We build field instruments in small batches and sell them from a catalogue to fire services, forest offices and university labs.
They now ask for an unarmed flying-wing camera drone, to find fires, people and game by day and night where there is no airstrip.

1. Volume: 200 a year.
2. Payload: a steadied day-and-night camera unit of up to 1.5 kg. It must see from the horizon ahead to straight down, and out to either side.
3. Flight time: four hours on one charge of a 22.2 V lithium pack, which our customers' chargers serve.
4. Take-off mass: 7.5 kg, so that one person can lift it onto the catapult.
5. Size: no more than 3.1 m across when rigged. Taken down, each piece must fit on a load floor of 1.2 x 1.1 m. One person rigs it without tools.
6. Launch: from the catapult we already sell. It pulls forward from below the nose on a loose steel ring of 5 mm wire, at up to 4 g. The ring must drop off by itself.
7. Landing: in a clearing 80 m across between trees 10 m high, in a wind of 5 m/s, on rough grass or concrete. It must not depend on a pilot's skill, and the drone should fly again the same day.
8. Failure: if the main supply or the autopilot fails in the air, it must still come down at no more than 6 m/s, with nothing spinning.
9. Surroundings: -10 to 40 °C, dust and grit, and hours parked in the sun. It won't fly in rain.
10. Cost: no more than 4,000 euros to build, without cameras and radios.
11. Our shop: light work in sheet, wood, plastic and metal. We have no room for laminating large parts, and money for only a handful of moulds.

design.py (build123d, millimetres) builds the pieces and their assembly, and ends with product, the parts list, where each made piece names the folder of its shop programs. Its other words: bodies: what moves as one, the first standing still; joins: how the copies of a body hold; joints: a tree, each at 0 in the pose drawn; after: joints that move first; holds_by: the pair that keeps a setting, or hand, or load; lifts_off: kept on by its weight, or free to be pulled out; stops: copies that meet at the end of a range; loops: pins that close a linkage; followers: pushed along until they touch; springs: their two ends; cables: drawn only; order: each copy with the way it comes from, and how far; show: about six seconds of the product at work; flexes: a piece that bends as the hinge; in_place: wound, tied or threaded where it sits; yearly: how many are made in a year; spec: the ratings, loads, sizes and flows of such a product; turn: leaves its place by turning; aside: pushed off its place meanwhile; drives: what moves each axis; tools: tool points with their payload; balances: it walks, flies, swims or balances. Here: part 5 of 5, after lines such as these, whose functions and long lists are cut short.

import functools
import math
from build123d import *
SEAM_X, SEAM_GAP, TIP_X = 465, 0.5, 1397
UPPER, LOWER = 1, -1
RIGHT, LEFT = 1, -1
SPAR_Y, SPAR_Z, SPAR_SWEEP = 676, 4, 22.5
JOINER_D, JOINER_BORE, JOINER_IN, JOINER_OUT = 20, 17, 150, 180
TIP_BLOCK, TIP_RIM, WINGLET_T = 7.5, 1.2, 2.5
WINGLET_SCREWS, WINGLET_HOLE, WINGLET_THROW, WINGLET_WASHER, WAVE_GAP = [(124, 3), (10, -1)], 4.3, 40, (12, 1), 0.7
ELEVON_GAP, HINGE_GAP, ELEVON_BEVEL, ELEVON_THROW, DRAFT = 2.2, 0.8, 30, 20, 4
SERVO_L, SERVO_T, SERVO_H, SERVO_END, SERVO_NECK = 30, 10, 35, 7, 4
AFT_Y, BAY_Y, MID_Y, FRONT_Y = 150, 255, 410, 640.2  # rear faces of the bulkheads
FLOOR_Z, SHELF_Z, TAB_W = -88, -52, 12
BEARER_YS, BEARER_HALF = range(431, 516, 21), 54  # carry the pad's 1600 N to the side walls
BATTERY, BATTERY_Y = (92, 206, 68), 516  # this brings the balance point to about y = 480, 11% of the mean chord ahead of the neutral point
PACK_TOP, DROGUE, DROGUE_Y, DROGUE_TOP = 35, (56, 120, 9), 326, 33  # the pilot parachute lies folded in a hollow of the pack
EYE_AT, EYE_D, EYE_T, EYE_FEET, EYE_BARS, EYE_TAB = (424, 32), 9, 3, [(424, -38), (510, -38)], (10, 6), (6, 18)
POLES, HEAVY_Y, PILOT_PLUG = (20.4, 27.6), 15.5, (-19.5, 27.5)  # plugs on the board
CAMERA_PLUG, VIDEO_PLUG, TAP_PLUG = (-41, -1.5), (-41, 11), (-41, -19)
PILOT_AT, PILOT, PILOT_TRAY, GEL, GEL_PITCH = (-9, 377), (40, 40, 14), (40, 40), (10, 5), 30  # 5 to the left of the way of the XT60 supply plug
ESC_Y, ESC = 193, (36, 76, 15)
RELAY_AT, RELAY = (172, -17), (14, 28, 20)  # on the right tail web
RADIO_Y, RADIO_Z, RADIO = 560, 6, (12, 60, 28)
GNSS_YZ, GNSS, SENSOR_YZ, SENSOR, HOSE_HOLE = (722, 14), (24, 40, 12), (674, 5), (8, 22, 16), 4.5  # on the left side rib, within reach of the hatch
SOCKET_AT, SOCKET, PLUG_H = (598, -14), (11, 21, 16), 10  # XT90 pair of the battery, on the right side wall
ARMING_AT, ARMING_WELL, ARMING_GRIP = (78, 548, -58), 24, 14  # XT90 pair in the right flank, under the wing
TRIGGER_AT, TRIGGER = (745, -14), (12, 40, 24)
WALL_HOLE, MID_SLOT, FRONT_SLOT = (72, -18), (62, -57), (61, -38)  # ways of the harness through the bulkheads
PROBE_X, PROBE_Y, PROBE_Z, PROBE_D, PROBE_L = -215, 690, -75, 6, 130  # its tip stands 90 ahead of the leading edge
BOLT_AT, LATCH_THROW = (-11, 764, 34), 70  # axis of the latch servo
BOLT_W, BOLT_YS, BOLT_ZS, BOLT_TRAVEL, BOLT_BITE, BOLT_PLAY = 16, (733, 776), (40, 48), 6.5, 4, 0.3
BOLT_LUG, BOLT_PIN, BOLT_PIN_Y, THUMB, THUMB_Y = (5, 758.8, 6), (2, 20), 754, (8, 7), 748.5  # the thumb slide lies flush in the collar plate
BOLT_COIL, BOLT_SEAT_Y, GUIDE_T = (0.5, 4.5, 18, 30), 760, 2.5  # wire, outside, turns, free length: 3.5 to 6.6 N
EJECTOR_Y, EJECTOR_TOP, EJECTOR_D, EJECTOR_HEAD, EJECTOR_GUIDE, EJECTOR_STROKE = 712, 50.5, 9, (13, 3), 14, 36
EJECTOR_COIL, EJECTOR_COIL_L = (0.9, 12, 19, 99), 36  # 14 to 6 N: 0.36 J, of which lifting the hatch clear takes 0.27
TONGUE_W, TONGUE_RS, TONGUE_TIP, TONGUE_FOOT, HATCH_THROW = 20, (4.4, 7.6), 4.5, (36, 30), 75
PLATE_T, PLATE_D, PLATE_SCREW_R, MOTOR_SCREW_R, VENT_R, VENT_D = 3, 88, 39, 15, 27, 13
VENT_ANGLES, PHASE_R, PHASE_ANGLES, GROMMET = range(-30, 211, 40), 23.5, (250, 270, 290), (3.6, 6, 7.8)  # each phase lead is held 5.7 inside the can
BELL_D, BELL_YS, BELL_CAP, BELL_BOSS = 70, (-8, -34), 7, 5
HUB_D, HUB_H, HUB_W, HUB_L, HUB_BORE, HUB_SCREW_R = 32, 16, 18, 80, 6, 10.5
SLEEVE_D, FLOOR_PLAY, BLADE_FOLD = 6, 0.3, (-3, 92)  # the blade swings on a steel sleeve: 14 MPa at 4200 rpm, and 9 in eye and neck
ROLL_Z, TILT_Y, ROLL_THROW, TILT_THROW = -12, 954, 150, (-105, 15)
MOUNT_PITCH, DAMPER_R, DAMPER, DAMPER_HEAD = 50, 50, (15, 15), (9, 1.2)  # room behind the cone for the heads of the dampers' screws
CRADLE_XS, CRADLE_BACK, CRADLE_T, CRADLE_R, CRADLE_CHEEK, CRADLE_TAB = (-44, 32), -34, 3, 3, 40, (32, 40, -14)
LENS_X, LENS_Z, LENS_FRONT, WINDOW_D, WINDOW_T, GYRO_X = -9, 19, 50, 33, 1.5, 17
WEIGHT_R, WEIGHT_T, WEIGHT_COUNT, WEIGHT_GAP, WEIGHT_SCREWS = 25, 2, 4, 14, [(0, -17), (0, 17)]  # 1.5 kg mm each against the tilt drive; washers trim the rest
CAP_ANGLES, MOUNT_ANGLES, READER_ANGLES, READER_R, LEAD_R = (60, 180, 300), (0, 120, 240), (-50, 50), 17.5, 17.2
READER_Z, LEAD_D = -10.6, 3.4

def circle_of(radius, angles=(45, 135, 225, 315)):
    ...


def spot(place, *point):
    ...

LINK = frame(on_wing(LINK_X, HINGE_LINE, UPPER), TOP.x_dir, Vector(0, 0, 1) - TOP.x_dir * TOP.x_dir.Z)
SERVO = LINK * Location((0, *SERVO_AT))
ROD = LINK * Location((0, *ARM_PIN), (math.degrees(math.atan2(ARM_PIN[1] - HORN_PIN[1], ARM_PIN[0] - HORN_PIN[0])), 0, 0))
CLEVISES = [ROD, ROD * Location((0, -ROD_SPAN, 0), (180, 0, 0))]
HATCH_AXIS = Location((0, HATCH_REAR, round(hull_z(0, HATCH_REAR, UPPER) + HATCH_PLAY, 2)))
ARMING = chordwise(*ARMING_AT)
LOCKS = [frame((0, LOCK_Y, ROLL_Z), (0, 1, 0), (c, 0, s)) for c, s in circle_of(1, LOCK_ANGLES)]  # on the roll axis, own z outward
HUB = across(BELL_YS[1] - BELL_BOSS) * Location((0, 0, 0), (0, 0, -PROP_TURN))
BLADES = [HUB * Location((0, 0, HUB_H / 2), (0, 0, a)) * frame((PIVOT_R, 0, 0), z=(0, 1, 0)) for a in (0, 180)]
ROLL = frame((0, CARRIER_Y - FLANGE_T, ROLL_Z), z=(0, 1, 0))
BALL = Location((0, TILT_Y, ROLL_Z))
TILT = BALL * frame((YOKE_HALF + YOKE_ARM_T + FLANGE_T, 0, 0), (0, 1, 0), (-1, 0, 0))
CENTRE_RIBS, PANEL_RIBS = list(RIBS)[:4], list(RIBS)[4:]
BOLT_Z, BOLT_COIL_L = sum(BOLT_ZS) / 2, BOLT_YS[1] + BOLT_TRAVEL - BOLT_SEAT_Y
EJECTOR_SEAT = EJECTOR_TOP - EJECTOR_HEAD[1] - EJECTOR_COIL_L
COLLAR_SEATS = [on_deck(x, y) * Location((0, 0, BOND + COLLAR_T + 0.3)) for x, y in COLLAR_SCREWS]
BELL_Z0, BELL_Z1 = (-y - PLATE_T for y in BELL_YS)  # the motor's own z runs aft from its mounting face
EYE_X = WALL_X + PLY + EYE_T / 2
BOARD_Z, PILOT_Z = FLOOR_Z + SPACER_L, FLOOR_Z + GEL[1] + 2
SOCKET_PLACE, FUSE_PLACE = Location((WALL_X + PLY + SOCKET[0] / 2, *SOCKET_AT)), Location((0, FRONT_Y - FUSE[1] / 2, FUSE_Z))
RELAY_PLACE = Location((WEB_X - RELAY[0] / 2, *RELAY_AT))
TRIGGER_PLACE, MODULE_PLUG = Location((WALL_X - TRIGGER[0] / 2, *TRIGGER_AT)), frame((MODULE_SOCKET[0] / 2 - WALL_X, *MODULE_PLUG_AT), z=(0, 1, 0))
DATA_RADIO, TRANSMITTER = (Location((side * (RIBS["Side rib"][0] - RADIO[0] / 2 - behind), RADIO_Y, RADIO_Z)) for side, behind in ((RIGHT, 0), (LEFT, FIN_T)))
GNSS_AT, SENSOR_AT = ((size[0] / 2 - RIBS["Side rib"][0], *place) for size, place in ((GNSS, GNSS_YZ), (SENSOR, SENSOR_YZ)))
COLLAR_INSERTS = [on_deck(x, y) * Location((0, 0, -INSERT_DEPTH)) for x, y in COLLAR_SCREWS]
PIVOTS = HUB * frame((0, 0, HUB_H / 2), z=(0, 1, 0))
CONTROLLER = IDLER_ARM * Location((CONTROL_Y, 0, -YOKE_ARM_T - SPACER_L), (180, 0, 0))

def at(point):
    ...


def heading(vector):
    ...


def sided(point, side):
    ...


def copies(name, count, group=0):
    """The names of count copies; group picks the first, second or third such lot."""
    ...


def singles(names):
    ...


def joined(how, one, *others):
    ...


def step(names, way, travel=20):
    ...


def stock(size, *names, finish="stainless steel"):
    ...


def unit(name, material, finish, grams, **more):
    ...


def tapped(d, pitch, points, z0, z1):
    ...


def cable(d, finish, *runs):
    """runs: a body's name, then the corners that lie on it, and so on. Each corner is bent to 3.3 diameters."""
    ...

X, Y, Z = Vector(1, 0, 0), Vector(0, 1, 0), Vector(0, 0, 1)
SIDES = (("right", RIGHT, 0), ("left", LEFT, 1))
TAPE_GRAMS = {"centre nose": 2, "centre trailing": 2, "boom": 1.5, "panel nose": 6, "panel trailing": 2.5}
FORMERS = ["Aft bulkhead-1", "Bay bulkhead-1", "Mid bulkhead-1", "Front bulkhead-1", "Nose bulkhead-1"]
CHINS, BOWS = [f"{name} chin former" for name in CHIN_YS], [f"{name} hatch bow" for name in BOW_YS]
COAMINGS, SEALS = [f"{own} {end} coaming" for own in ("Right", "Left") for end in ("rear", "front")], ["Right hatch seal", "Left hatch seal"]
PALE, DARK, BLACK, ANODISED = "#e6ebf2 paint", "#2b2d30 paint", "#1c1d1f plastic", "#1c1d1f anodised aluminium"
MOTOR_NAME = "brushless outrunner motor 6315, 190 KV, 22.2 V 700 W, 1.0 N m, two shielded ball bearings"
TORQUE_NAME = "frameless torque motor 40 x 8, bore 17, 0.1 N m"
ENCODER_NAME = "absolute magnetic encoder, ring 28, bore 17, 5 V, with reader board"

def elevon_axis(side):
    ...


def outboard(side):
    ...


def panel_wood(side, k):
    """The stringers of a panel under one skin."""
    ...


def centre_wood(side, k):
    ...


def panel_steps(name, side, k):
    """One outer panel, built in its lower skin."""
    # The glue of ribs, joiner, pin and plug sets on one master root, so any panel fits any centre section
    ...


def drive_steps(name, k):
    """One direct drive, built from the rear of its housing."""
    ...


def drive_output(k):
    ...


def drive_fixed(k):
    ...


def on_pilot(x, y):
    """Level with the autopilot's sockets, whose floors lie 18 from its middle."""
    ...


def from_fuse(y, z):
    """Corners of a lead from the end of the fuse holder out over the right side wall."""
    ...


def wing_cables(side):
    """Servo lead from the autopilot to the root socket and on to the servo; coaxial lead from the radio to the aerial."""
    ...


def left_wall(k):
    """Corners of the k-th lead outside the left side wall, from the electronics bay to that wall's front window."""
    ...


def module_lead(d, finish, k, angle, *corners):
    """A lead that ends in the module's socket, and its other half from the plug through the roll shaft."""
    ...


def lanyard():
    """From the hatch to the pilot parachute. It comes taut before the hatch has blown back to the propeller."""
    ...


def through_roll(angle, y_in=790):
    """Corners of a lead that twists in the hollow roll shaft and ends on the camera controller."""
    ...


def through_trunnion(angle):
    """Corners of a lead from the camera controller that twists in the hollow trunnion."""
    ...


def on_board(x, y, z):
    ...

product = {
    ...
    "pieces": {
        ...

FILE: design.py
        "Battery strap": unit("hook-and-loop battery strap 20 mm, in two halves with looped ends", "fabric", "black fabric", 4),
        "Battery handle": unit("self-adhesive lifting strap 20 mm", "fabric", "red fabric", 4),
        "Battery socket": unit("XT90 socket, 90 A", "PA6", "yellow plastic", 7),
        "Battery plug": unit("XT90-S anti-spark plug, 90 A", "PA6", "yellow plastic", 8),
        "Arming socket": unit("XT90 socket, 90 A", "PA6", "yellow plastic", 7),
        "Arming plug": unit("XT90-S anti-spark arming plug, 90 A, bridged, with pull tab", "PA6", "red plastic", 10),
        "Module socket": unit("keyed socket with two poles of 10 A and ten for signals", "PA6", BLACK, 4),
        "Module plug": unit("keyed plug with two poles of 10 A and ten for signals", "PA6", BLACK, 3),
        "Main fuse": unit("fuse holder 32 V with a bolt-down fuse 60 A, a tap ahead of it with a 15 A fuse, and a snap-on cover", "PA6", "red plastic", 14),
        "Release controller": unit("parachute release controller with its own protected 7.4 V lithium cell, 0.3 Ah, and a 3 A servo output", "ABS", BLACK, 22),
        "Gel pad": unit("self-adhesive damping pad 10 x 10 x 5", "rubber", "blue rubber", 0.5),
        "Autopilot": unit("autopilot with gyros, accelerometers and barometer, 5 V 2 W", "PC", "dark grey plastic", 24),
        "Motor controller": unit("brushless motor controller 60 A, 22.2 V, with brake and a current limit set to 30 A for 10 s, then 20 A", "aluminium", "aluminium", 62),
        "Brake relay": unit("relay with two normally closed contacts of 30 A, coil 24 V 0.8 W", "PA6", BLACK, 14),
        "Video transmitter": unit("video transmitter 22.2 V 5 W", "aluminium", "aluminium", 28),
        "Data radio": unit("data radio 5 V 2 W", "aluminium", "aluminium", 24),
        "Satellite receiver": unit("satellite receiver with compass, 5 V 0.3 W", "ABS", BLACK, 14),
        "Airspeed sensor": unit("differential pressure sensor 5 V", "ABS", BLACK, 4),
        "Parachute": unit("parachute 2.2 m, packed", "fabric", "orange fabric", 300),
        "Pilot parachute": unit("pilot parachute 0.5 m, folded", "fabric", "orange fabric", 14),
        "Pivot sleeve": unit("ground steel sleeve 6 x 4.1 x 10", "stainless steel", "stainless steel", 1.2),
        "Winglet screw": unit("nylon button head screw M4 x 10", "PA6", "white plastic", 0.2, threads=[{"male": True, "d": 4, "pitch": 0.7, "from": [0, 0, 0], "to": [0, 0, -10]}]),
        "Winglet washer": unit("large nylon washer M4, 12 x 1", "PA6", "white plastic", 0.1),
        "Winglet spring washer": unit("wave spring washer DIN137 M4, 9 x 4.3 x 0.5, 70 N, at its working height", "spring steel", "stainless steel", 0.2),
        "Eye washer": unit("large or penny washer ISO7093 M4, 12 x 1, stainless steel", "stainless steel", "stainless steel", 0.8),
        "Snubber washer": unit("large or penny washer ISO7093 M3, 9 x 0.8, stainless steel", "stainless steel", "stainless steel", 0.35),
        "Snubber pad": unit("self-adhesive polyurethane washer 10 x 5 x 1, 90 Shore A", "rubber", "black rubber", 0.07),
        "Ejector washer": unit("large or penny washer ISO7093 M3.5, 11 x 0.8, zinc steel", "mild steel", "zinc steel", 0.53),
        "Tray post": unit("hexagon standoff M3 x 50, female-female, aluminium", "aluminium", "aluminium", 3, threads=tapped(3, 0.5, [(0, 0)], 0, 9) + tapped(3, 0.5, [(0, 0)], 50, 41)),
        "Motor base": unit(MOTOR_NAME, "aluminium", ANODISED, 45, threads=tapped(4, 0.7, circle_of(MOTOR_SCREW_R), 0, 6)),
        "Motor windings": unit(MOTOR_NAME, "copper", "copper", 140),
        "Motor can": unit(MOTOR_NAME, "steel with magnets", DARK, 75),
        "Motor bell": unit(MOTOR_NAME, "aluminium", "aluminium", 50, threads=tapped(3, 0.5, circle_of(HUB_SCREW_R), BELL_Z1 + BELL_BOSS, BELL_Z1 + BELL_BOSS - 8)),
        "Damper": unit("rubber buffer mount 15 x 15 M4, two tapped holes", "rubber", "black rubber", 7, threads=tapped(4, 0.7, [(0, 0)], 0, 5) + tapped(4, 0.7, [(0, 0)], DAMPER[1], DAMPER[1] - 5)),
        "Stator stack": unit(TORQUE_NAME, "laminated silicon steel", "steel", 29.5),
        "Stator windings": unit(TORQUE_NAME, "copper, potted", "copper", 30),
        "Rotor": unit(TORQUE_NAME, "steel ring with neodymium magnets", "nickel", 22.4),

        "Preload washer": unit("wave spring washer 25.6 x 21.4 x 0.3, 40 N, at its working height", "spring steel", "blackened steel", 0.4),
        "Encoder ring": unit(ENCODER_NAME, "steel", "blackened steel", 7),
        "Encoder reader": unit(ENCODER_NAME, "FR4", "green", 3),
        "Lead bush": unit("rubber cable bush for hole 3.4, bore 2.2", "rubber", "black rubber", 0.05),
        "Motor grommet": unit("rubber grommet for hole 6, bore 3.6", "rubber", "black rubber", 0.15),
        "Shaft liner": unit("nylon cable sleeve for bore 12, cut to length", "PA6", "white plastic", 1),
        "Trunnion liner": unit("nylon cable sleeve for bore 8, cut to length", "PA6", "white plastic", 0.2),
        "Idler inner ring": unit("ball bearing 6701, 12 x 18 x 4", "bearing steel", "steel", 1.2),
        "Idler outer ring": unit("ball bearing 6701, 12 x 18 x 4", "bearing steel", "steel", 1.9),
        "Front inner ring": unit("ball bearing 6903, 17 x 30 x 7", "bearing steel", "steel", 6),
        "Front outer ring": unit("ball bearing 6903, 17 x 30 x 7", "bearing steel", "steel", 11),
        "Camera controller": unit("two-axis camera mount controller with motor drivers, 22.2 V, 2 x 2.5 A, and outputs of 12 V and 5 V", "FR4", "green", 12),
        "Rate sensor": unit("rate gyro board 5 V", "FR4", "green", 2),
        "Thermal camera": unit("thermal camera 5 V 1.5 W", "aluminium", ANODISED, 105, threads=tapped(2.5, 0.45, circle_of(10, (0, 180)), 0, 6)),
        "Daylight camera": unit("daylight zoom camera 12 V 2.5 W", "aluminium", "dark grey paint", 95, threads=tapped(2.5, 0.45, circle_of(10, (0, 180)), 0, 6)),
        "Thermal window": unit("germanium window 33 x 1.5", "germanium", "#3a3550 paint", 7),
        "Daylight window": unit("glass window 33 x 1.5", "glass", "clear", 3),
        "Board spacer": unit("round spacer M3 x 3, bore 3.2, outside 6, nylon", "PA6", "white plastic", 0.1),
        "Controller spacer": unit("round spacer M3 x 3, bore 3.2, outside 6, nylon", "PA6", "white plastic", 0.1),
        **stock("BEARING 6803", "Inner ring", "Outer ring", finish="steel"),
        **stock("INSERT M4x6", "Collar insert", "Cone insert", "Spigot insert", "Tip insert", "Pad insert", finish="brass"),
        **stock("INSERT M3x6", "Tail insert", finish="brass"),
        **stock("ISO2338 2x20", "Bolt pin"), **stock("ISO2338 5x20", "Roll stop pin"), **stock("ISO2338 3x10", "Tilt stop pin"),
        **stock("ROD M3x50", "Pushrod"), **stock("ISO4032 M3", "Pushrod nut"), **stock("ISO10511 M3", "Board nut"), **stock("ISO10511 M4", "Hook nut", "Pivot nut"),
        **stock("TAPPING 2.2x6.5", "Servo screw", "Cover screw"), **stock("TAPPING 2.9x9.5", "Ejector screw", "Drum screw"),
        **stock("ISO7380 M3x6", "Shell screw"), **stock("ISO7380 M3x8", "Post screw", "Controller screw", "Rear snubber screw"), **stock("ISO7380 M3x12", "Board screw", "Weight screw"),
        **stock("ISO7380 M3x10", "Plate screw", "Front snubber screw", finish="blackened steel"), **stock("ISO4762 M3x16", "Hub screw", finish="blackened steel"),
        **stock("ISO7380 M4x6", "Rear damper screw"), **stock("ISO7380 M4x8", "Front damper screw", "Collar screw", "Motor screw", "Spigot screw", "Eye screw", "Pad screw"),
        **stock("ISO7380 M4x10", "Module screw"), **stock("ISO7380 M4x14", "Hook screw"), **stock("ISO7089 M4", "Hook washer"), **stock("ISO7380 M4x25", "Pivot screw"),
        **stock("ISO4762 M2x8", "Clevis screw"), **stock("ISO4762 M2x12", "Reader screw"), **stock("ISO4762 M2.5x5", "Trunnion screw"),
        **stock("ISO4762 M2.5x6", "Cap screw", "Camera screw"), **stock("ISO4762 M2.5x12", "Drive screw"),
        **stock("ISO4762 M3x6", "Cradle screw"), **stock("ISO4762 M3x10", "Base screw", "Arm screw"),
    },
    "bodies": {
        "frame": [],
        **{f"{name} elevon": [f"{name.title()} elevon shell-1", f"Elevon skin-{k + 1}", f"Horn rib-{k + 1}", f"{name.title()} horn-1"] for name, _, k in SIDES},
        **{f"{name} servo arm": [f"Servo arm-{k + 1}"] for name, _, k in SIDES},
        **{f"{name} pushrod": [f"Pushrod-{k + 1}", *copies("Pushrod nut", 2, k), *copies("Clevis", 2, k), *copies("Clevis screw", 2, k)] for name, _, k in SIDES},
        "propeller": ["Motor bell-1", "Motor can-1", "Propeller yoke-1", *copies("Hub screw", 4), *copies("Pivot sleeve", 2), *copies("Pivot screw", 2), *copies("Pivot nut", 2)],
        "right blade": ["Blade-1"],
        "left blade": ["Blade-2"],
        "latch": ["Servo arm-3"],
        "bolt": ["Latch bolt-1"],
        "ejector": ["Ejector-1", "Ejector washer-1", "Ejector screw-1"],
        "hatch": singles(["Hatch", "Hatch tongue", "Latch keeper", "Hatch spine", *BOWS, *SEALS]),
        **{f"{name} winglet": [f"Winglet-{k + 1}"] for name, _, k in SIDES},
        "camera roll": [*drive_output(0), *drive_fixed(1), "Shaft liner-1", "Drum spider-1", "Yoke base-1", "Drive arm-1", "Idler arm-1", "Idler outer ring-1", "Tilt stop pin-1", "Roll stop pin-2", "Camera controller-1", "Drum-1", "Drum ring-1",
                        *copies("Balance weight", WEIGHT_COUNT), *copies("Weight screw", 2), *(c for name in ("Base screw", "Arm screw", "Controller spacer", "Controller screw", "Drum screw") for c in copies(name, 4))],
        "camera tilt": [*drive_output(1), "Camera cradle-1", "Trunnion-1", "Trunnion liner-1", "Idler inner ring-1", "Thermal camera-1", "Daylight camera-1", "Rate sensor-1", "Upper ball shell-1", "Lower ball shell-1",
                        "Thermal window-1", "Daylight window-1", *copies("Trunnion screw", 2), *(c for name in ("Cradle screw", "Camera screw", "Shell screw") for c in copies(name, 4))],
    },
    "joins": [
        *joined("glue", "Lower centre skin-1", "Upper centre skin-1", *FORMERS, "Keel-1", "Tail ring-1", "Probe mast-1", "Right stub fairing-1", "Left stub fairing-1", "Arming holder-1",
                *singles(CHINS), *copies("Belly bearer", len(BEARER_YS)), *(c for name in (*CENTRE_RIBS, "Side wall", "Tail web", "Pad post") for c in copies(name, 2))),
        *joined("glue", "Upper centre skin-1", *FORMERS[:3], "Nose bulkhead-1", "Tail ring-1", "Collar doubler-1", "Tongue seat-1", "Right stub fairing-1", "Left stub fairing-1",
                *singles(COAMINGS), *(c for name in (*CENTRE_RIBS, "Tail web") for c in copies(name, 2))),
        *joined("glue", "Controller shelf-1", *FORMERS[:2]),
        *joined("glue", "Electronics deck-1", *FORMERS[1:3], "Pad post-1", *copies("Gel pad", 4), *copies("Board screw", 4)),  # bonded, the screws stand as studs
        *joined("glue", "Battery floor-1", *FORMERS[2:4], "Keel-1", "Pad post-2", *copies("Belly bearer", len(BEARER_YS))),
        *joined("glue", "Keel-1", *FORMERS[3:], *singles(CHINS), "Launch hook-1"),
        *joined("glue", "Mid bulkhead-1", *copies("Ear doubler", 4)), ["Pad shoe-1", "Belly pad-1", "glue"],
        *joined("glue", "Autopilot tray-1", *copies("Gel pad", 4)),
        *joined("glue", "Spar knuckle-1", *copies("Centre spar", 2)),
        ["Probe mast-1", "Airspeed probe-1", "glue"], *joined("glue", "Battery pad-1", "Front bulkhead-1", "Battery pad-2"), ["Battery-1", "Battery handle-1", "glue"], ["Side rib-2", "Cooling fin-1", "glue"],
        *joined("glue", "Side wall-1", "Battery socket-1", "Arming holder-1"), ["Front bulkhead-1", "Main fuse-1", "glue"], ["Arming holder-1", "Arming socket-1", "glue"], ["Side wall-2", "Module socket-1", "glue"],
        # These units and the skid sit on double-sided tape (the transmitter's conducts heat), and are peeled off to be changed
        *joined("glue", "Side rib-2", "Satellite receiver-1", "Airspeed sensor-1"), ["Side rib-1", "Data radio-1", "glue"], ["Cooling fin-1", "Video transmitter-1", "glue"], ["Side wall-1", "Release controller-1", "glue"],
        ["Controller shelf-1", "Motor controller-1", "glue"], ["Autopilot tray-1", "Autopilot-1", "glue"], ["Camera cradle-1", "Rate sensor-1", "glue"],
        ["Tail web-1", "Brake relay-1", "glue"], ["Lower centre skin-1", "Nose skid-1", "glue"],
        *([f"{name} socket-1", f"{name} plug-1", "press"] for name in ("Battery", "Arming", "Module")),  # held by their spring contacts, and pulled by hand
        # The straps are looped round the side walls from the open hatch, and close over the pack by hook and loop
        *(join for held in ("Battery-1", *copies("Side wall", 2)) for join in joined("tie", held, *copies("Battery strap", 2))),
        ["Parachute-1", "Parachute tray-1", "rests"], ["Pilot parachute-1", "Parachute-1", "rests"],
        *joined("glue", "Hatch-1", "Hatch tongue-1", "Latch keeper-1", *singles(BOWS + SEALS)), ["Hatch tongue-1", "Hatch spine-1", "glue"], ["Collar plate-1", "Bolt pin-1", "glue"],
        *(join for n in range(1, 5) for join in ([f"Snubber-{n}", f"Snubber pad-{n}", "glue"], [f"Snubber washer-{n}", f"Snubber pad-{n + 4}", "glue"])),
        # The inserts are melted in with a hot iron
        *joined("press", "Collar doubler-1", *copies("Collar insert", 4)), *joined("press", "Tail ring-1", *copies("Tail insert", 4)), *joined("press", "Nose cone-1", *copies("Cone insert", 4)),
        *joined("press", "Module spigot-1", *copies("Spigot insert", 4)), *([f"Pad post-{n}", f"Pad insert-{n}", "press"] for n in (1, 2)),
        *(join for name, _, k in SIDES for join in joined("press", f"{name.title()} tip block-1", *copies("Tip insert", 2, k))),
        *(join for name, _, k in SIDES for own, n in [(name.title(), k + 1)] for join in [
            *joined("glue", f"Centre spar-{n}", f"Side wall-{n}", f"Spar cap-{n}", *(f"{rib}-{n}" for rib in CENTRE_RIBS)),
            *joined("glue", f"Rear spar-{n}", f"Rib doubler-{n}", *(f"{rib}-{n}" for rib in CENTRE_RIBS)),
            *joined("glue", f"Rib doubler-{n}", f"Side rib-{n}", "Mid bulkhead-1", *copies("Ear doubler", 2, k)), [f"Spar cap-{n}", "Front bulkhead-1", "glue"],
            *joined("glue", f"Side wall-{n}", *FORMERS, *singles(CHINS), "Electronics deck-1", "Battery floor-1", f"Spar cap-{n}", f"Bridle eye-{n}", *copies("Eye bush", 2, k)),
            *joined("glue", f"Tail web-{n}", *FORMERS[:2], "Controller shelf-1", "Tail ring-1"), [f"Bridle eye-{n}", "Mid bulkhead-1", "glue"],
            *(join for side, skin in ((UPPER, "Upper"), (LOWER, "Lower")) for join in [
                *joined("glue", f"{skin} centre skin-1", *centre_wood(side, k), f"Centre nose strip-{n}", *(f"{own} {seam} tape-1" for seam in TAPE_GRAMS if "panel" not in seam)),
                *joined("glue", f"{own} {skin.lower()} skin-1", *panel_wood(side, k), f"Hinge spar-{n}", f"Panel nose strip-{n}", *(f"{own} {seam} tape-1" for seam in TAPE_GRAMS if "panel" in seam))]),
            *joined("glue", f"Centre nose strip-{n}", *(f"{rib}-{n}" for rib in CENTRE_RIBS)),
            *(join for rib in PANEL_RIBS for join in joined("glue", f"{rib}-{n}", f"Hinge spar-{n}", f"Panel nose strip-{n}")),
            *joined("glue", f"Side rib-{n}", "Front bulkhead-1", *copies("Ear doubler", 2, k)), [f"Seam rib-{n}", f"Wing socket-{n}", "glue"],
            *joined("glue", f"Stub cap-{n}", f"{own} stub fairing-1", f"Aerial-{n}"),
            *joined("glue", f"Panel spar-{n}", f"Joiner-{n}", f"Tip spar-{n}", *(f"{rib}-{n}" for rib in PANEL_RIBS)), [f"Tip spar-{n}", f"{own} tip block-1", "glue"],
            *joined("glue", f"Pin socket-{n}", f"Root rib-{n}", f"Socket rib-{n}", f"Incidence pin-{n}"), [f"Root rib-{n}", f"Wing plug-{n}", "glue"],
            *joined("glue", f"{own} lower skin-1", f"{own} upper skin-1", f"{own} servo frame-1", f"{own} tip block-1", *(f"{rib}-{n}" for rib in PANEL_RIBS)),
            *joined("glue", f"{own} upper skin-1", f"{own} tip block-1", *(f"{rib}-{n}" for rib in PANEL_RIBS)),
            [f"{own} upper skin-1", f"{own} joint strip-1", "glue"],
            *joined("glue", f"{own} elevon shell-1", f"Elevon skin-{n}", f"Horn rib-{n}", f"{own} horn-1"), [f"Horn rib-{n}", f"Elevon skin-{n}", "glue"],
            *joined("glue", f"Hinge strip-{n}", f"{own} upper skin-1", f"Elevon skin-{n}")]),
        *(join for k in (0, 1) for n in [k + 1] for join in [
            *joined("glue", f"Drive housing-{n}", f"Stator stack-{n}", f"Front outer ring-{n}"), [f"Drive cap-{n}", f"Lead bush-{n}", "press"],
            *joined("glue", f"Drive shaft-{n}", f"Rotor-{n}", f"Encoder ring-{n}", f"Inner ring-{n}", f"Front inner ring-{n}")]),
        ["Damper plate-1", "Roll stop pin-1", "press"], ["Yoke base-1", "Roll stop pin-2", "press"], ["Idler arm-1", "Tilt stop pin-1", "press"], ["Idler arm-1", "Idler outer ring-1", "glue"],
        ["Drive shaft-1", "Shaft liner-1", "glue"], ["Trunnion-1", "Trunnion liner-1", "glue"],
        ["Trunnion-1", "Idler inner ring-1", "glue"], ["Drum-1", "Drum ring-1", "glue"],
        ["Upper ball shell-1", "Thermal window-1", "glue"], ["Lower ball shell-1", "Daylight window-1", "glue"],
    ],
    "joints": [
        {"name": "propeller", "type": "hinge", "on": "frame", "moves": "propeller", "at": at(HUB.position), "axis": [0, 1, 0]},
        *({"name": f"{name} blade", "type": "hinge", "on": "propeller", "moves": f"{name} blade", "at": at(BLADES[k].position), "axis": heading(-Plane(BLADES[k]).z_dir),
           "range": list(BLADE_FOLD), "holds_by": "load"} for name, _, k in SIDES),
        *(joint for name, side, k in SIDES for joint in [
            {"name": f"{name} elevon", "type": "hinge", "on": "frame", "moves": f"{name} elevon", "at": at(sided(LINK.position, side)), "axis": elevon_axis(side),
             "range": [-ELEVON_THROW, ELEVON_THROW], "flexes": f"Hinge strip-{k + 1}"},
            {"name": f"{name} servo", "type": "hinge", "on": "frame", "moves": f"{name} servo arm", "at": at(sided(SERVO.position, side)), "axis": elevon_axis(side)},
            {"name": f"{name} pushrod", "type": "hinge", "on": f"{name} servo arm", "moves": f"{name} pushrod", "at": at(sided(ROD.position, side)), "axis": elevon_axis(side)}]),
        *({"name": f"{name} winglet", "type": "hinge", "on": "frame", "moves": f"{name} winglet", "at": at((side * (TIP_X + WINGLET_T / 2), *WINGLET_SCREWS[0])), "axis": [-1, 0, 0],
           "range": [0, WINGLET_THROW], "holds_by": [f"Winglet washer-{2 * k + 2}", f"Winglet-{k + 1}"]} for name, side, k in SIDES),
        {"name": "camera roll", "type": "hinge", "on": "frame", "moves": "camera roll", "at": at(ROLL.position), "axis": [0, 1, 0], "range": [-ROLL_THROW, ROLL_THROW]},
        {"name": "camera tilt", "type": "hinge", "on": "camera roll", "moves": "camera tilt", "at": at(BALL.position), "axis": [1, 0, 0], "range": list(TILT_THROW)},
        {"name": "latch", "type": "hinge", "on": "frame", "moves": "latch", "at": at(BOLT_AT), "axis": [0, 0, 1], "range": [0, LATCH_THROW]},
        {"name": "bolt", "type": "slide", "on": "frame", "moves": "bolt", "at": at((0, BOLT_PIN_Y, BOLT_Z)), "axis": [0, 1, 0], "range": [0, BOLT_TRAVEL]},
        {"name": "ejector", "type": "slide", "on": "frame", "moves": "ejector", "at": at((0, EJECTOR_Y, EJECTOR_SEAT)), "axis": [0, 0, 1], "range": [0, EJECTOR_STROKE]},
        {"name": "hatch", "type": "hinge", "on": "frame", "moves": "hatch", "at": at(HATCH_AXIS.position), "axis": [1, 0, 0], "range": [0, HATCH_THROW],
         "after": {"latch": LATCH_THROW}, "holds_by": "load", "lifts_off": True},  # once the bolt is drawn, the wind takes it, and it unhooks at the end
    ],
    "loops": [{"between": [f"{name} pushrod", f"{name} elevon"], "at": at(sided(CLEVISES[1].position, side)), "axis": elevon_axis(side)} for name, side, _ in SIDES],
    "followers": [{"joint": "bolt", "between": ["Latch bolt-1", "Servo arm-3"], "toward": -1}, {"joint": "ejector", "between": ["Ejector-1", "Latch keeper-1"], "toward": 1}],
    "stops": [{"joint": "bolt", "at": 0, "between": ["Latch bolt-1", "Bolt pin-1"]}, {"joint": "bolt", "at": BOLT_TRAVEL, "between": ["Latch bolt-1", "Collar plate-1"]},
              {"joint": "ejector", "at": EJECTOR_STROKE, "between": ["Ejector washer-1", "Collar plate-1"]},
              *({"joint": f"{name} blade", "at": end, "between": [f"Blade-{k + 1}", "Propeller yoke-1"]} for name, _, k in SIDES for end in BLADE_FOLD),
              *({"joint": f"{name} winglet", "at": end, "between": [f"Winglet-{k + 1}", f"Winglet screw-{2 * k + 2}"]} for name, _, k in SIDES for end in (0, WINGLET_THROW))],
    "springs": [{"copy": "Bolt spring-1", "from": ["bolt", at((0, BOLT_SEAT_Y, BOLT_Z))], "to": ["frame", at((0, BOLT_SEAT_Y + BOLT_COIL_L, BOLT_Z))]},
                {"copy": "Ejector spring-1", "from": ["frame", at((0, EJECTOR_Y, EJECTOR_SEAT))], "to": ["ejector", at((0, EJECTOR_Y, EJECTOR_SEAT + EJECTOR_COIL_L))]}],
    "drives": [
        {"joint": "propeller", "by": ["Motor base-1", "Motor bell-1"], "rated": 1.0, "peak": 1.5, "speed": 25300},
        *({"joint": f"{name} elevon", "by": [f"Servo case-{k + 1}", f"Servo arm-{k + 1}"], "rated": 0.5, "peak": 1.0, "speed": 310} for name, _, k in SIDES),
        {"joint": "camera roll", "by": ["Stator stack-1", "Rotor-1"], "rated": 0.1, "peak": 0.28, "speed": 200},
        {"joint": "camera tilt", "by": ["Stator stack-2", "Rotor-2"], "rated": 0.1, "peak": 0.28, "speed": 200},
        {"joint": "latch", "by": ["Servo case-3", "Servo arm-3"], "rated": 0.4, "peak": 0.8, "speed": 400},
    ],
    "tools": [{"on": "Nose bulkhead-1", "at": at(BALL.position), "payload_kg": 1.5}],
    #   22.2 V behind the 60 A fuse, 30 A at the controller's limit: power board, shunt, motor controller, three phases to the propeller motor (no encoder; braked electrically).
    #     The same rail holds the brake relay open. When it fails, the relay shorts the three phases: the propeller stops within 0.3 s, and the wind folds its blades.
    #   22.2 V behind the 15 A tap, which stays live if that fuse blows: power board, and from its own fuses there
    #     7.4 V, 3 A, twice: one for each elevon servo, through the autopilot's split servo rail and the root plugs;
    #     5 V, 2 A: autopilot, which feeds and reads the data radio, the satellite receiver and the airspeed sensor, and commands the three controllers;
    #     22.2 V, 7 A: video transmitter, and through the module plug the camera controller, which drives both torque motors (2.5 A each) and serves encoders, rate sensor and cameras.
    #   7.4 V, 3 A from the release controller's own cell: latch servo. Once launched, it opens 1 s after the command, or after the supply or the autopilot's pulse fails.
    "cables": [
        *(cable(4.5, finish, (24, SOCKET_AT[0] + pole, FLOOR_Z + BATTERY[2]), (24, SOCKET_AT[0] + pole, 18), spot(SOCKET_PLACE, 0, pole, 18 - SOCKET_AT[1]), spot(SOCKET_PLACE, 0, pole, PLUG_H))
          for finish, pole in (("red rubber", -5), ("black rubber", 5))),
        cable(4.5, "red rubber", spot(SOCKET_PLACE, 0, -5, -SOCKET[2]), spot(SOCKET_PLACE, 0, -5, ARMING_AT[2] + 4 - SOCKET_AT[1]), spot(ARMING, 0, 4, -SOCKET[2] - 2.4)),
        cable(4.5, "red rubber", *from_fuse(2.5, -3.5), (72, 621, -7), (68, 620, -62), (66, 592, -62), spot(ARMING, 22, -4, -SOCKET[2] - 2.4), spot(ARMING, 0, -4, -SOCKET[2] - 2.4)),
        cable(4.5, "red rubber", *from_fuse(2.5, 3.5), (78, 621, 0), (77, 612, -38), (68, 530, -38), (MID_SLOT[0], 470, -60), (MID_SLOT[0], 372, -62), on_board(POLES[1], 52, 4.2), on_board(POLES[1], HEAVY_Y, 4.2)),
        cable(4.5, "black rubber", spot(SOCKET_PLACE, 0, 5, -SOCKET[2]), spot(SOCKET_PLACE, 0, 5, -62), (MID_SLOT[0], 520, -76), (MID_SLOT[0], 440, -71), (MID_SLOT[0], 384, -70), (40, 377, -70),
              on_board(POLES[0], 56, 4.2), on_board(POLES[0], HEAVY_Y, 4.2)),
        cable(3, "red plastic", *from_fuse(-4, 0), (67, 614, -3), (67, 608, -33), (MID_SLOT[0], 540, -33), (MID_SLOT[0], 484, -46), (MID_SLOT[0], 384, -48), (40, 372, -48), on_board(*TAP_PLUG, 35), on_board(*TAP_PLUG, 2)),
        *(cable(4.5, finish, on_board(x, -HEAVY_Y, 4.2), on_board(x, -44, 4.2), (x - 8, 260, -70), (x - 24, 232, -70), (x - 24, 200, -70), (x - 24, 200, SHELF_Z)) for x, finish in zip(POLES, ("black rubber", "red rubber"))),
        *(cable(3.5, "black rubber", (x, ESC_Y - ESC[1] / 2, SHELF_Z + 9), (x, 130, SHELF_Z + 9), (x, 30, z), (x, BELL_YS[0] - 2, z)) for x, z in circle_of(PHASE_R, PHASE_ANGLES)),
        *(cable(2.5, "black rubber", spot(RELAY_PLACE, -RELAY[0] / 2, -9, z), (x, RELAY_AT[0] - 9, RELAY_AT[1] + z), (x, RELAY_AT[0] - 9, SHELF_Z + ESC[2])) for x, z in ((-14, 6), (-10, 1), (-6, -4))),
        cable(2, "red plastic", spot(RELAY_PLACE, -3, RELAY[1] / 2, -6), spot(RELAY_PLACE, -3, 28, -6), (10, ESC_Y + 7, SHELF_Z + ESC[2])),
        cable(2, "white plastic", (-10, ESC_Y + ESC[1] / 2, SHELF_Z + 7), (-10, 266, SHELF_Z + 7), (-24, 300, -58), (-26, 339, -62), on_pilot(-10, -30), on_pilot(-10, -18)),
        cable(3, "red plastic", on_board(PILOT_PLUG[0] + 6, PILOT_PLUG[1], 2), on_board(PILOT_PLUG[0] + 6, PILOT_PLUG[1], 30), (PILOT_AT[0] + 10, 408, PILOT_Z + 28), on_pilot(10, 31), on_pilot(10, 18)),
        *wing_cables(RIGHT), *wing_cables(LEFT),
        cable(2.5, "grey plastic", on_pilot(18, 0), on_pilot(27, 0), (42, 365, -55), (70, 365, -54), (WALL_HOLE[0] + 2, 393, WALL_HOLE[1] - 3), (WALL_HOLE[0] + 2, 500, WALL_HOLE[1] - 3), (76, 545, 0),
              spot(DATA_RADIO, -RADIO[0] / 2, -15, -6)),
        cable(2.5, "red plastic", on_board(*VIDEO_PLUG, 2), on_board(*VIDEO_PLUG, 28), (-42, 351, -55), (-70, 353, -52), (-WALL_HOLE[0] - 2, 393, WALL_HOLE[1] - 3), (-WALL_HOLE[0] - 2, 500, WALL_HOLE[1] - 3), (-74, 545, 0),
              spot(TRANSMITTER, RADIO[0] / 2, -15, -6)),
        *module_lead(2.5, "blue plastic", -1, 0, spot(TRANSMITTER, RADIO[0] / 2, 18, -8), (-74, 578, -8), *left_wall(-1)[2:]),
        *module_lead(2.5, "red plastic", 0, 144, on_board(*CAMERA_PLUG, 2), on_board(*CAMERA_PLUG, 34), (-40, 366, -49), (-MID_SLOT[0], 374, -47), *left_wall(0)),
        *module_lead(2, "grey plastic", 1, 216, on_pilot(-10, 18), on_pilot(-10, 25), (-38, 396, -52), (-MID_SLOT[0], 392, -49), *left_wall(1)[1:]),
        cable(2.5, "orange plastic", on_pilot(0, 18), on_pilot(0, 29), (-38, 400, -58), (-MID_SLOT[0], 395, -54), *left_wall(2)[1:], (20, 696, -36), (24, TRIGGER_AT[0] - 12, -20), spot(TRIGGER_PLACE, -TRIGGER[0] / 2, -12, -6)),
        cable(2, "orange plastic", spot(TRIGGER_PLACE, -TRIGGER[0] / 2, 12, -6), (0, BOLT_AT[1], -30), (0, BOLT_AT[1], BOLT_AT[2] - SERVO_NECK - SERVO_H)),
        cable(2.5, "grey plastic", on_pilot(-18, 0), on_pilot(-27, 0), (-46, 377, -64), (-MID_SLOT[0], 382, -59), *left_wall(3)[1:3], (-FRONT_SLOT[0], 654, -45), (-68, 680, -42), (-66, 702, -16), (-62, *GNSS_YZ),
              (GNSS_AT[0] + GNSS[0] / 2, *GNSS_YZ)),
        cable(2, "grey plastic", (SENSOR_AT[0], GNSS_YZ[0] - GNSS[1] / 2, 10), (SENSOR_AT[0], SENSOR_YZ[0] + SENSOR[1] / 2, 10)),
        cable(3, "clear", (PROBE_X, PROBE_Y, PROBE_Z), (PROBE_X, PROBE_Y - 11, PROBE_Z), (PROBE_X, PROBE_Y - 11, SENSOR_YZ[1]), (-130, *SENSOR_YZ),
              (SENSOR_AT[0] - SENSOR[0] / 2, *SENSOR_YZ)),  # a twin hose, for total and static pressure
        cable(2, "black plastic", spot(ROLL, -LEAD_R, 0, 2.9), (-LEAD_R, 806, ROLL_Z), *through_roll(72, 806)),
        cable(1.5, "grey plastic", spot(ROLL, 15, 0, READER_Z), (15, 812, ROLL_Z), *through_roll(288, 812)),
        cable(2, "black plastic", "camera roll", (CONTROLLER.position.X, 906, ROLL_Z + 7), (-46, 903, ROLL_Z + 8), (-30, 882, ROLL_Z + 10), (34, 882, ROLL_Z + 10), (50, 898, ROLL_Z + 4), (76, 902, ROLL_Z), (76, TILT_Y - LEAD_R, ROLL_Z), spot(TILT, -LEAD_R, 0, 2.9)),
        cable(1.5, "grey plastic", "camera roll", (CONTROLLER.position.X, 906, ROLL_Z - 7), (-46, 903, ROLL_Z - 8), (-30, 882, ROLL_Z - 10), (34, 882, ROLL_Z - 10), (50, 898, ROLL_Z - 5), (74, 902, ROLL_Z - 6), (76, 940, ROLL_Z - 14), (74, 960, ROLL_Z - 14)),
        cable(2, "blue plastic", *through_trunnion(90), (-31, TILT_Y, ROLL_Z + 12), (LENS_X - 13, TILT_Y - 4, ROLL_Z + LENS_Z)),
        cable(2, "blue plastic", *through_trunnion(270), (-32, TILT_Y, ROLL_Z - 11), (LENS_X - 17, TILT_Y - 2, ROLL_Z - 15)),
        cable(1.5, "grey plastic", *through_trunnion(180), (GYRO_X, TILT_Y - 6, ROLL_Z), (GYRO_X, TILT_Y + CRADLE_BACK + CRADLE_T + 2.8, ROLL_Z)),
        # Legs of the bridle, flat webbing: two to the eyes, and one round the spar that passes beside the battery
        *(cable(4, "white fabric", (side * 30, 372, PACK_TOP), (side * 33, 386, PACK_TOP + 5), (side * 36, *EYE_AT), (side * EYE_X, *EYE_AT)) for side in (RIGHT, LEFT)),
        cable(4, "white fabric", (-16, 384, PACK_TOP), (-18, 398, PACK_TOP + 4), (-26, 416, 22), (-48.5, 440, 14), (-48.5, 600, 14), (-40, 636, 28), (-12, SPAR_Y - 9, 28), (-10, SPAR_Y - 9, SPAR_Z + JOINER_D / 2)),
        lanyard(),
        cable(3, "white fabric", (16, DROGUE_Y - 44, DROGUE_TOP), (16, DROGUE_Y - 58, PACK_TOP + 4), (16, DROGUE_Y - 76, PACK_TOP)),
    ],
    "order": [
        {"group": "keel", "steps": [{"put": ["Keel-1"]}, step("Launch hook-1", X), step(copies("Hook screw", 3), X), step(copies("Hook washer", 3), -X, 10), step(copies("Hook nut", 3), -X, 10)]},
        {"group": "tail ring", "steps": [{"put": ["Tail ring-1"]}, step(copies("Tail insert", 4), -Y)]},
        {"group": "arming", "steps": [{"put": ["Arming holder-1"]}, step("Arming socket-1", X, 30)]},
        *({"group": f"pad post {n}", "steps": [{"put": [f"Pad post-{n}"]}, step(f"Pad insert-{n}", -Z)]} for n in (1, 2)),
        {"group": "pad", "steps": [{"put": ["Pad shoe-1"]}, step("Belly pad-1", -Z)]},
        {"group": "frame", "steps": [
            {"put": ["Mid bulkhead-1"]}, step(["Ear doubler-1", "Ear doubler-3"], -Y), step(["Ear doubler-2", "Ear doubler-4"], Y), step("Battery floor-1", Y), step("Front bulkhead-1", Y),
            step("Electronics deck-1", -Y), step("Bay bulkhead-1", -Y), step("Controller shelf-1", -Y), step("Aft bulkhead-1", -Y),
            step(copies("Side wall", 2), Y, FRONT_Y - AFT_Y + 10), step(copies("Tail web", 2), -Y, BAY_Y - AFT_Y + 10), step("@tail ring", -Y), step(copies("Bridle eye", 2), Y),
            *(step(copies(f"Eye {part}", 2, k), X * side * way) for _, side, k in SIDES for part, way in (("bush", -1), ("washer", 1), ("screw", 1))),
            step(singles(CHINS), -Z, 30), step("@keel", -Z, 50), step("Nose bulkhead-1", Y, 30), step(copies("Belly bearer", len(BEARER_YS)), -Z), step("@pad post 1", -Z), step("@pad post 2", -Z),
            step("Motor controller-1", Z, 80), step("Brake relay-1", Z, 40),
            step(copies("Board spacer", 4), Z), step("Power board-1", Z, 90), step(copies("Board screw", 4), -Z), step(copies("Board nut", 4), Z),
            step(copies("Gel pad", 4), Z), step("Autopilot tray-1", Z), step("Autopilot-1", Z), step(copies("Tray post", 3), Z), step(copies("Post screw", 3), -Z),
            *(step(pad, -Y) for pad in copies("Battery pad", 2)), step("Main fuse-1", -Y), step("Battery socket-1", X), step("@arming", X), step("Release controller-1", -X), step("Module socket-1", X)]},
        {"group": "spars", "steps": [
            {"put": ["Spar knuckle-1"]},
            *(step(f"{name}-{k + 1}", outboard(side), 450) for _, side, k in SIDES for name in ("Centre spar", *CENTRE_RIBS)),
            *(move for _, side, k in SIDES for move in (step(f"Rib doubler-{k + 1}", -X * side), *(step(f"{name}-{k + 1}", outboard(side), 450) for name in ("Rear spar", "Wing socket")))),
            step(copies("Centre nose strip", 2), Y), *(step(centre_wood(skin, 0) + centre_wood(skin, 1), Z * skin) for skin in (UPPER, LOWER)),
            step("Data radio-1", -X), step(["Cooling fin-1", "Satellite receiver-1", "Airspeed sensor-1"], X), step("Video transmitter-1", X)]},
        {"group": "upper skin", "steps": [{"put": ["Collar doubler-1"]}, *(step(name, Plane(place).z_dir) for name, place in zip(copies("Collar insert", 4), COLLAR_INSERTS)),
                                          step("Upper centre skin-1", Z, 70), step("Tongue seat-1", -Z), *(step(name, -Z) for name in singles(COAMINGS))]},
        *({"group": f"{name} aerial", "steps": [{"put": [f"Stub cap-{k + 1}"]}, step(f"Aerial-{k + 1}", Y, 90)]} for name, _, k in SIDES),
        {"group": "motor", "steps": [{"put": ["Motor plate-1"]}, step(copies("Motor grommet", 3), -Y), step(["Motor base-1", "Motor windings-1", "Motor can-1", "Motor bell-1"], -Y), step(copies("Motor screw", 4), Y)]},
        {"group": "release", "steps": [
            {"put": ["Collar plate-1"]}, step("Bolt spring-1", -Y, 60), step("Latch bolt-1", -Y, 60), step("Bolt pin-1", X, 25), step(["Servo case-3", "Servo arm-3"], -Z, 45), step(copies("Servo screw", 2, 2), -Y),
            step("Ejector spring-1", Z, 50), step("Ejector-1", Z, 95), step("Ejector washer-1", -Z), step("Ejector screw-1", -Z)]},
        {"group": "battery", "steps": [{"put": ["Battery-1"]}, step("Battery handle-1", Z, 70)]},
        {"group": "spine", "steps": [{"put": ["Hatch spine-1"]}, *(step(bow, Y, 430) for bow in singles(BOWS)), step("Latch keeper-1", Y, 30), step("Hatch tongue-1", -Y, 30)]},
        {"group": "hatch", "steps": [{"put": ["Hatch-1"]}, step("@spine", -Z, 30), step(singles(SEALS), -Z)]},
        *({"group": f"{name} blade", "steps": [{"put": [f"Blade-{k + 1}"]}, step(f"Pivot sleeve-{k + 1}", Plane(PIVOTS).z_dir)]} for name, _, k in SIDES),
        {"group": "propeller", "steps": [{"put": ["Propeller yoke-1"]}, *(step(f"@{name} blade", -Y) for name, _, _ in SIDES),
                                         step(copies("Pivot screw", 2), Plane(PIVOTS).z_dir, 30), step(copies("Pivot nut", 2), -Plane(PIVOTS).z_dir)]},
        drive_steps("roll drive", 0),
        drive_steps("tilt drive", 1),
        {"group": "idler arm", "steps": [
            {"put": ["Idler arm-1"]}, step(["Idler inner ring-1", "Idler outer ring-1"], X), step("Tilt stop pin-1", X),
            step(copies("Controller spacer", 4), -X), step("Camera controller-1", -X), step(copies("Controller screw", 4), -X),
            *(step(weight, -X) for weight in copies("Balance weight", WEIGHT_COUNT)), step(copies("Weight screw", 2), -X)]},
        {"group": "upper ball", "steps": [{"put": ["Upper ball shell-1"]}, step("Thermal window-1", Y)]},
        {"group": "lower ball", "steps": [{"put": ["Lower ball shell-1"]}, step("Daylight window-1", Y)]},
        {"group": "ball", "steps": [
            {"put": ["Drive arm-1"]}, step("@tilt drive", X, 40), step(copies("Drive screw", 3, 1), X), step("Camera cradle-1", -X), step(copies("Cradle screw", 4), -X, 10),
            step("Trunnion-1", -X), step([*copies("Trunnion screw", 2), "Trunnion liner-1"], -X), step(["Thermal camera-1", "Daylight camera-1", "Rate sensor-1"], Y, 60), step(copies("Camera screw", 4), -Y),
            step("@upper ball", Z, 70), step("@lower ball", -Z, 70), step(copies("Shell screw", 2), Z, 30), step(copies("Shell screw", 2, 1), -Z, 30)]},
        {"group": "cone", "steps": [{"put": ["Nose cone-1"]}, step(copies("Cone insert", 4), -Y)]},
        {"group": "spigot", "steps": [{"put": ["Module spigot-1"]}, *(step(name, Plane(lock).z_dir) for name, lock in zip(copies("Spigot insert", 4), LOCKS))]},
        {"group": "drum", "steps": [{"put": ["Drum-1"]}, step("Drum ring-1", -Y)]},
        {"group": "yoke base", "steps": [{"put": ["Yoke base-1"]}, step("Roll stop pin-2", -Y)]},

        {"group": "camera module", "steps": [
            {"put": ["Damper plate-1"]}, step("Roll stop pin-1", Y), step(copies("Damper", 4), -Y), step(copies("Front damper screw", 4), Y),
            step(copies("Snubber", 4), -Y), step(copies("Front snubber screw", 4), Y), step(copies("Snubber pad", 4), -Y), step("@roll drive", -Y, 40), step(copies("Drive screw", 3), -Y),
            step("Drum spider-1", Y), step("@yoke base", Y), step(copies("Base screw", 4), Y), step("Shaft liner-1", Y, 55), step("@ball", Y, 100), step(copies("Arm screw", 2), X), step("@idler arm", -X), step(copies("Arm screw", 2, 1), -X),
            step("@drum", Y, 150), step(copies("Drum screw", 4), -Y), step("@cone", -Y, 70), step(copies("Rear damper screw", 4), -Y), step("@spigot", -Y), step(copies("Spigot screw", 4), -Y, 30),
            step(copies("Snubber pad", 4, 1), -Y), step(copies("Snubber washer", 4), -Y), step(copies("Rear snubber screw", 4), -Y)]},
        *(group for name, side, k in SIDES for group in panel_steps(name, side, k)),
        {"put": ["Lower centre skin-1"]}, step("@frame", Z, 150), step("@spars", Z, 60), step(copies("Spar cap", 2), Z, 60), step("@upper skin", Z, 70),
        *(step(f"{name.title()} {seam} tape-1", way) for name, side, _ in SIDES for seam, way in (("centre nose", Y), ("centre trailing", -Y), ("boom", X * side))),
        step("@pad", -Z), step(copies("Pad screw", 2), -Z), step(["Nose skid-1", "Probe mast-1"], -Z, 30), step("Airspeed probe-1", Y, 30), step(["Right stub fairing-1", "Left stub fairing-1"], -Y, 120), *(step(f"@{name} aerial", -Y) for name, _, _ in SIDES),
        step("@motor", -Y), step("Motor cowl-1", -Y, 65), step(copies("Plate screw", 4), -Y, 40),
        step("@camera module", Y, 30), *(step(name, Plane(lock).z_dir, 30) for name, lock in zip(copies("Module screw", 4), LOCKS)), {"put": ["Module plug-1"], "path": [[0, 8, 0], [26, 0, 0], [0, 0, 110]]},
        step("Parachute tray-1", Z, 110), step(copies("Post screw", 3, 1), Z), {"put": copies("Battery strap", 2), "in_place": "threaded"}, step("@battery", Z, 160),
        {"put": ["Battery plug-1"], "path": [[0, 0, 10], [-20, 0, 0], [0, 0, 90]]}, step("Parachute-1", Z, 110), step("Pilot parachute-1", Z, 30), step("@release", Z, 110),
        *(step(name, Plane(place).z_dir) for name, place in zip(copies("Collar screw", 4), COLLAR_SEATS)),
        {**step("@hatch", (0, 0.3, 1), 30), "turn": {"at": at(HATCH_AXIS.position), "axis": [1, 0, 0], "angle": HATCH_THROW}, "aside": {"Latch bolt-1": [0, BOLT_TRAVEL, 0]}},
        *(step(f"@{name} panel", outboard(side), JOINER_IN + 20) for name, side, _ in SIDES),
        step(["Right joint strip-1", "Left joint strip-1"], Z),  # bonded last, with a shim between barb and catch rib
        step("@propeller", -Y, 30), step(copies("Hub screw", 4), -Y), step("Arming plug-1", X),
    ],
    "show": [
        {"move": {"propeller": 1080, "right elevon": -20, "left elevon": -20, "camera tilt": -60}, "seconds": 1.5, "steady": True},
        {"move": {"propeller": 2160, "right elevon": 20, "left elevon": -20, "camera roll": 100, "camera tilt": -90}, "seconds": 1.5, "steady": True},
        {"move": {"propeller": 3240, "right elevon": -20, "left elevon": 20, "camera roll": -100, "camera tilt": -45}, "seconds": 1.5, "steady": True},
        {"move": {"propeller": 3600, "right elevon": 0, "left elevon": 0, "camera roll": 0, "camera tilt": 0}, "seconds": 1},
        {"move": {"right blade": 80, "left blade": 80, "latch": LATCH_THROW}, "seconds": 0.6},
        {"move": {"hatch": HATCH_THROW}, "seconds": 0.8},
    ],
    "spec": {"size": [2800, None, None], "grams": 7500, "volts": 22.2, "run_hours": 4},
}
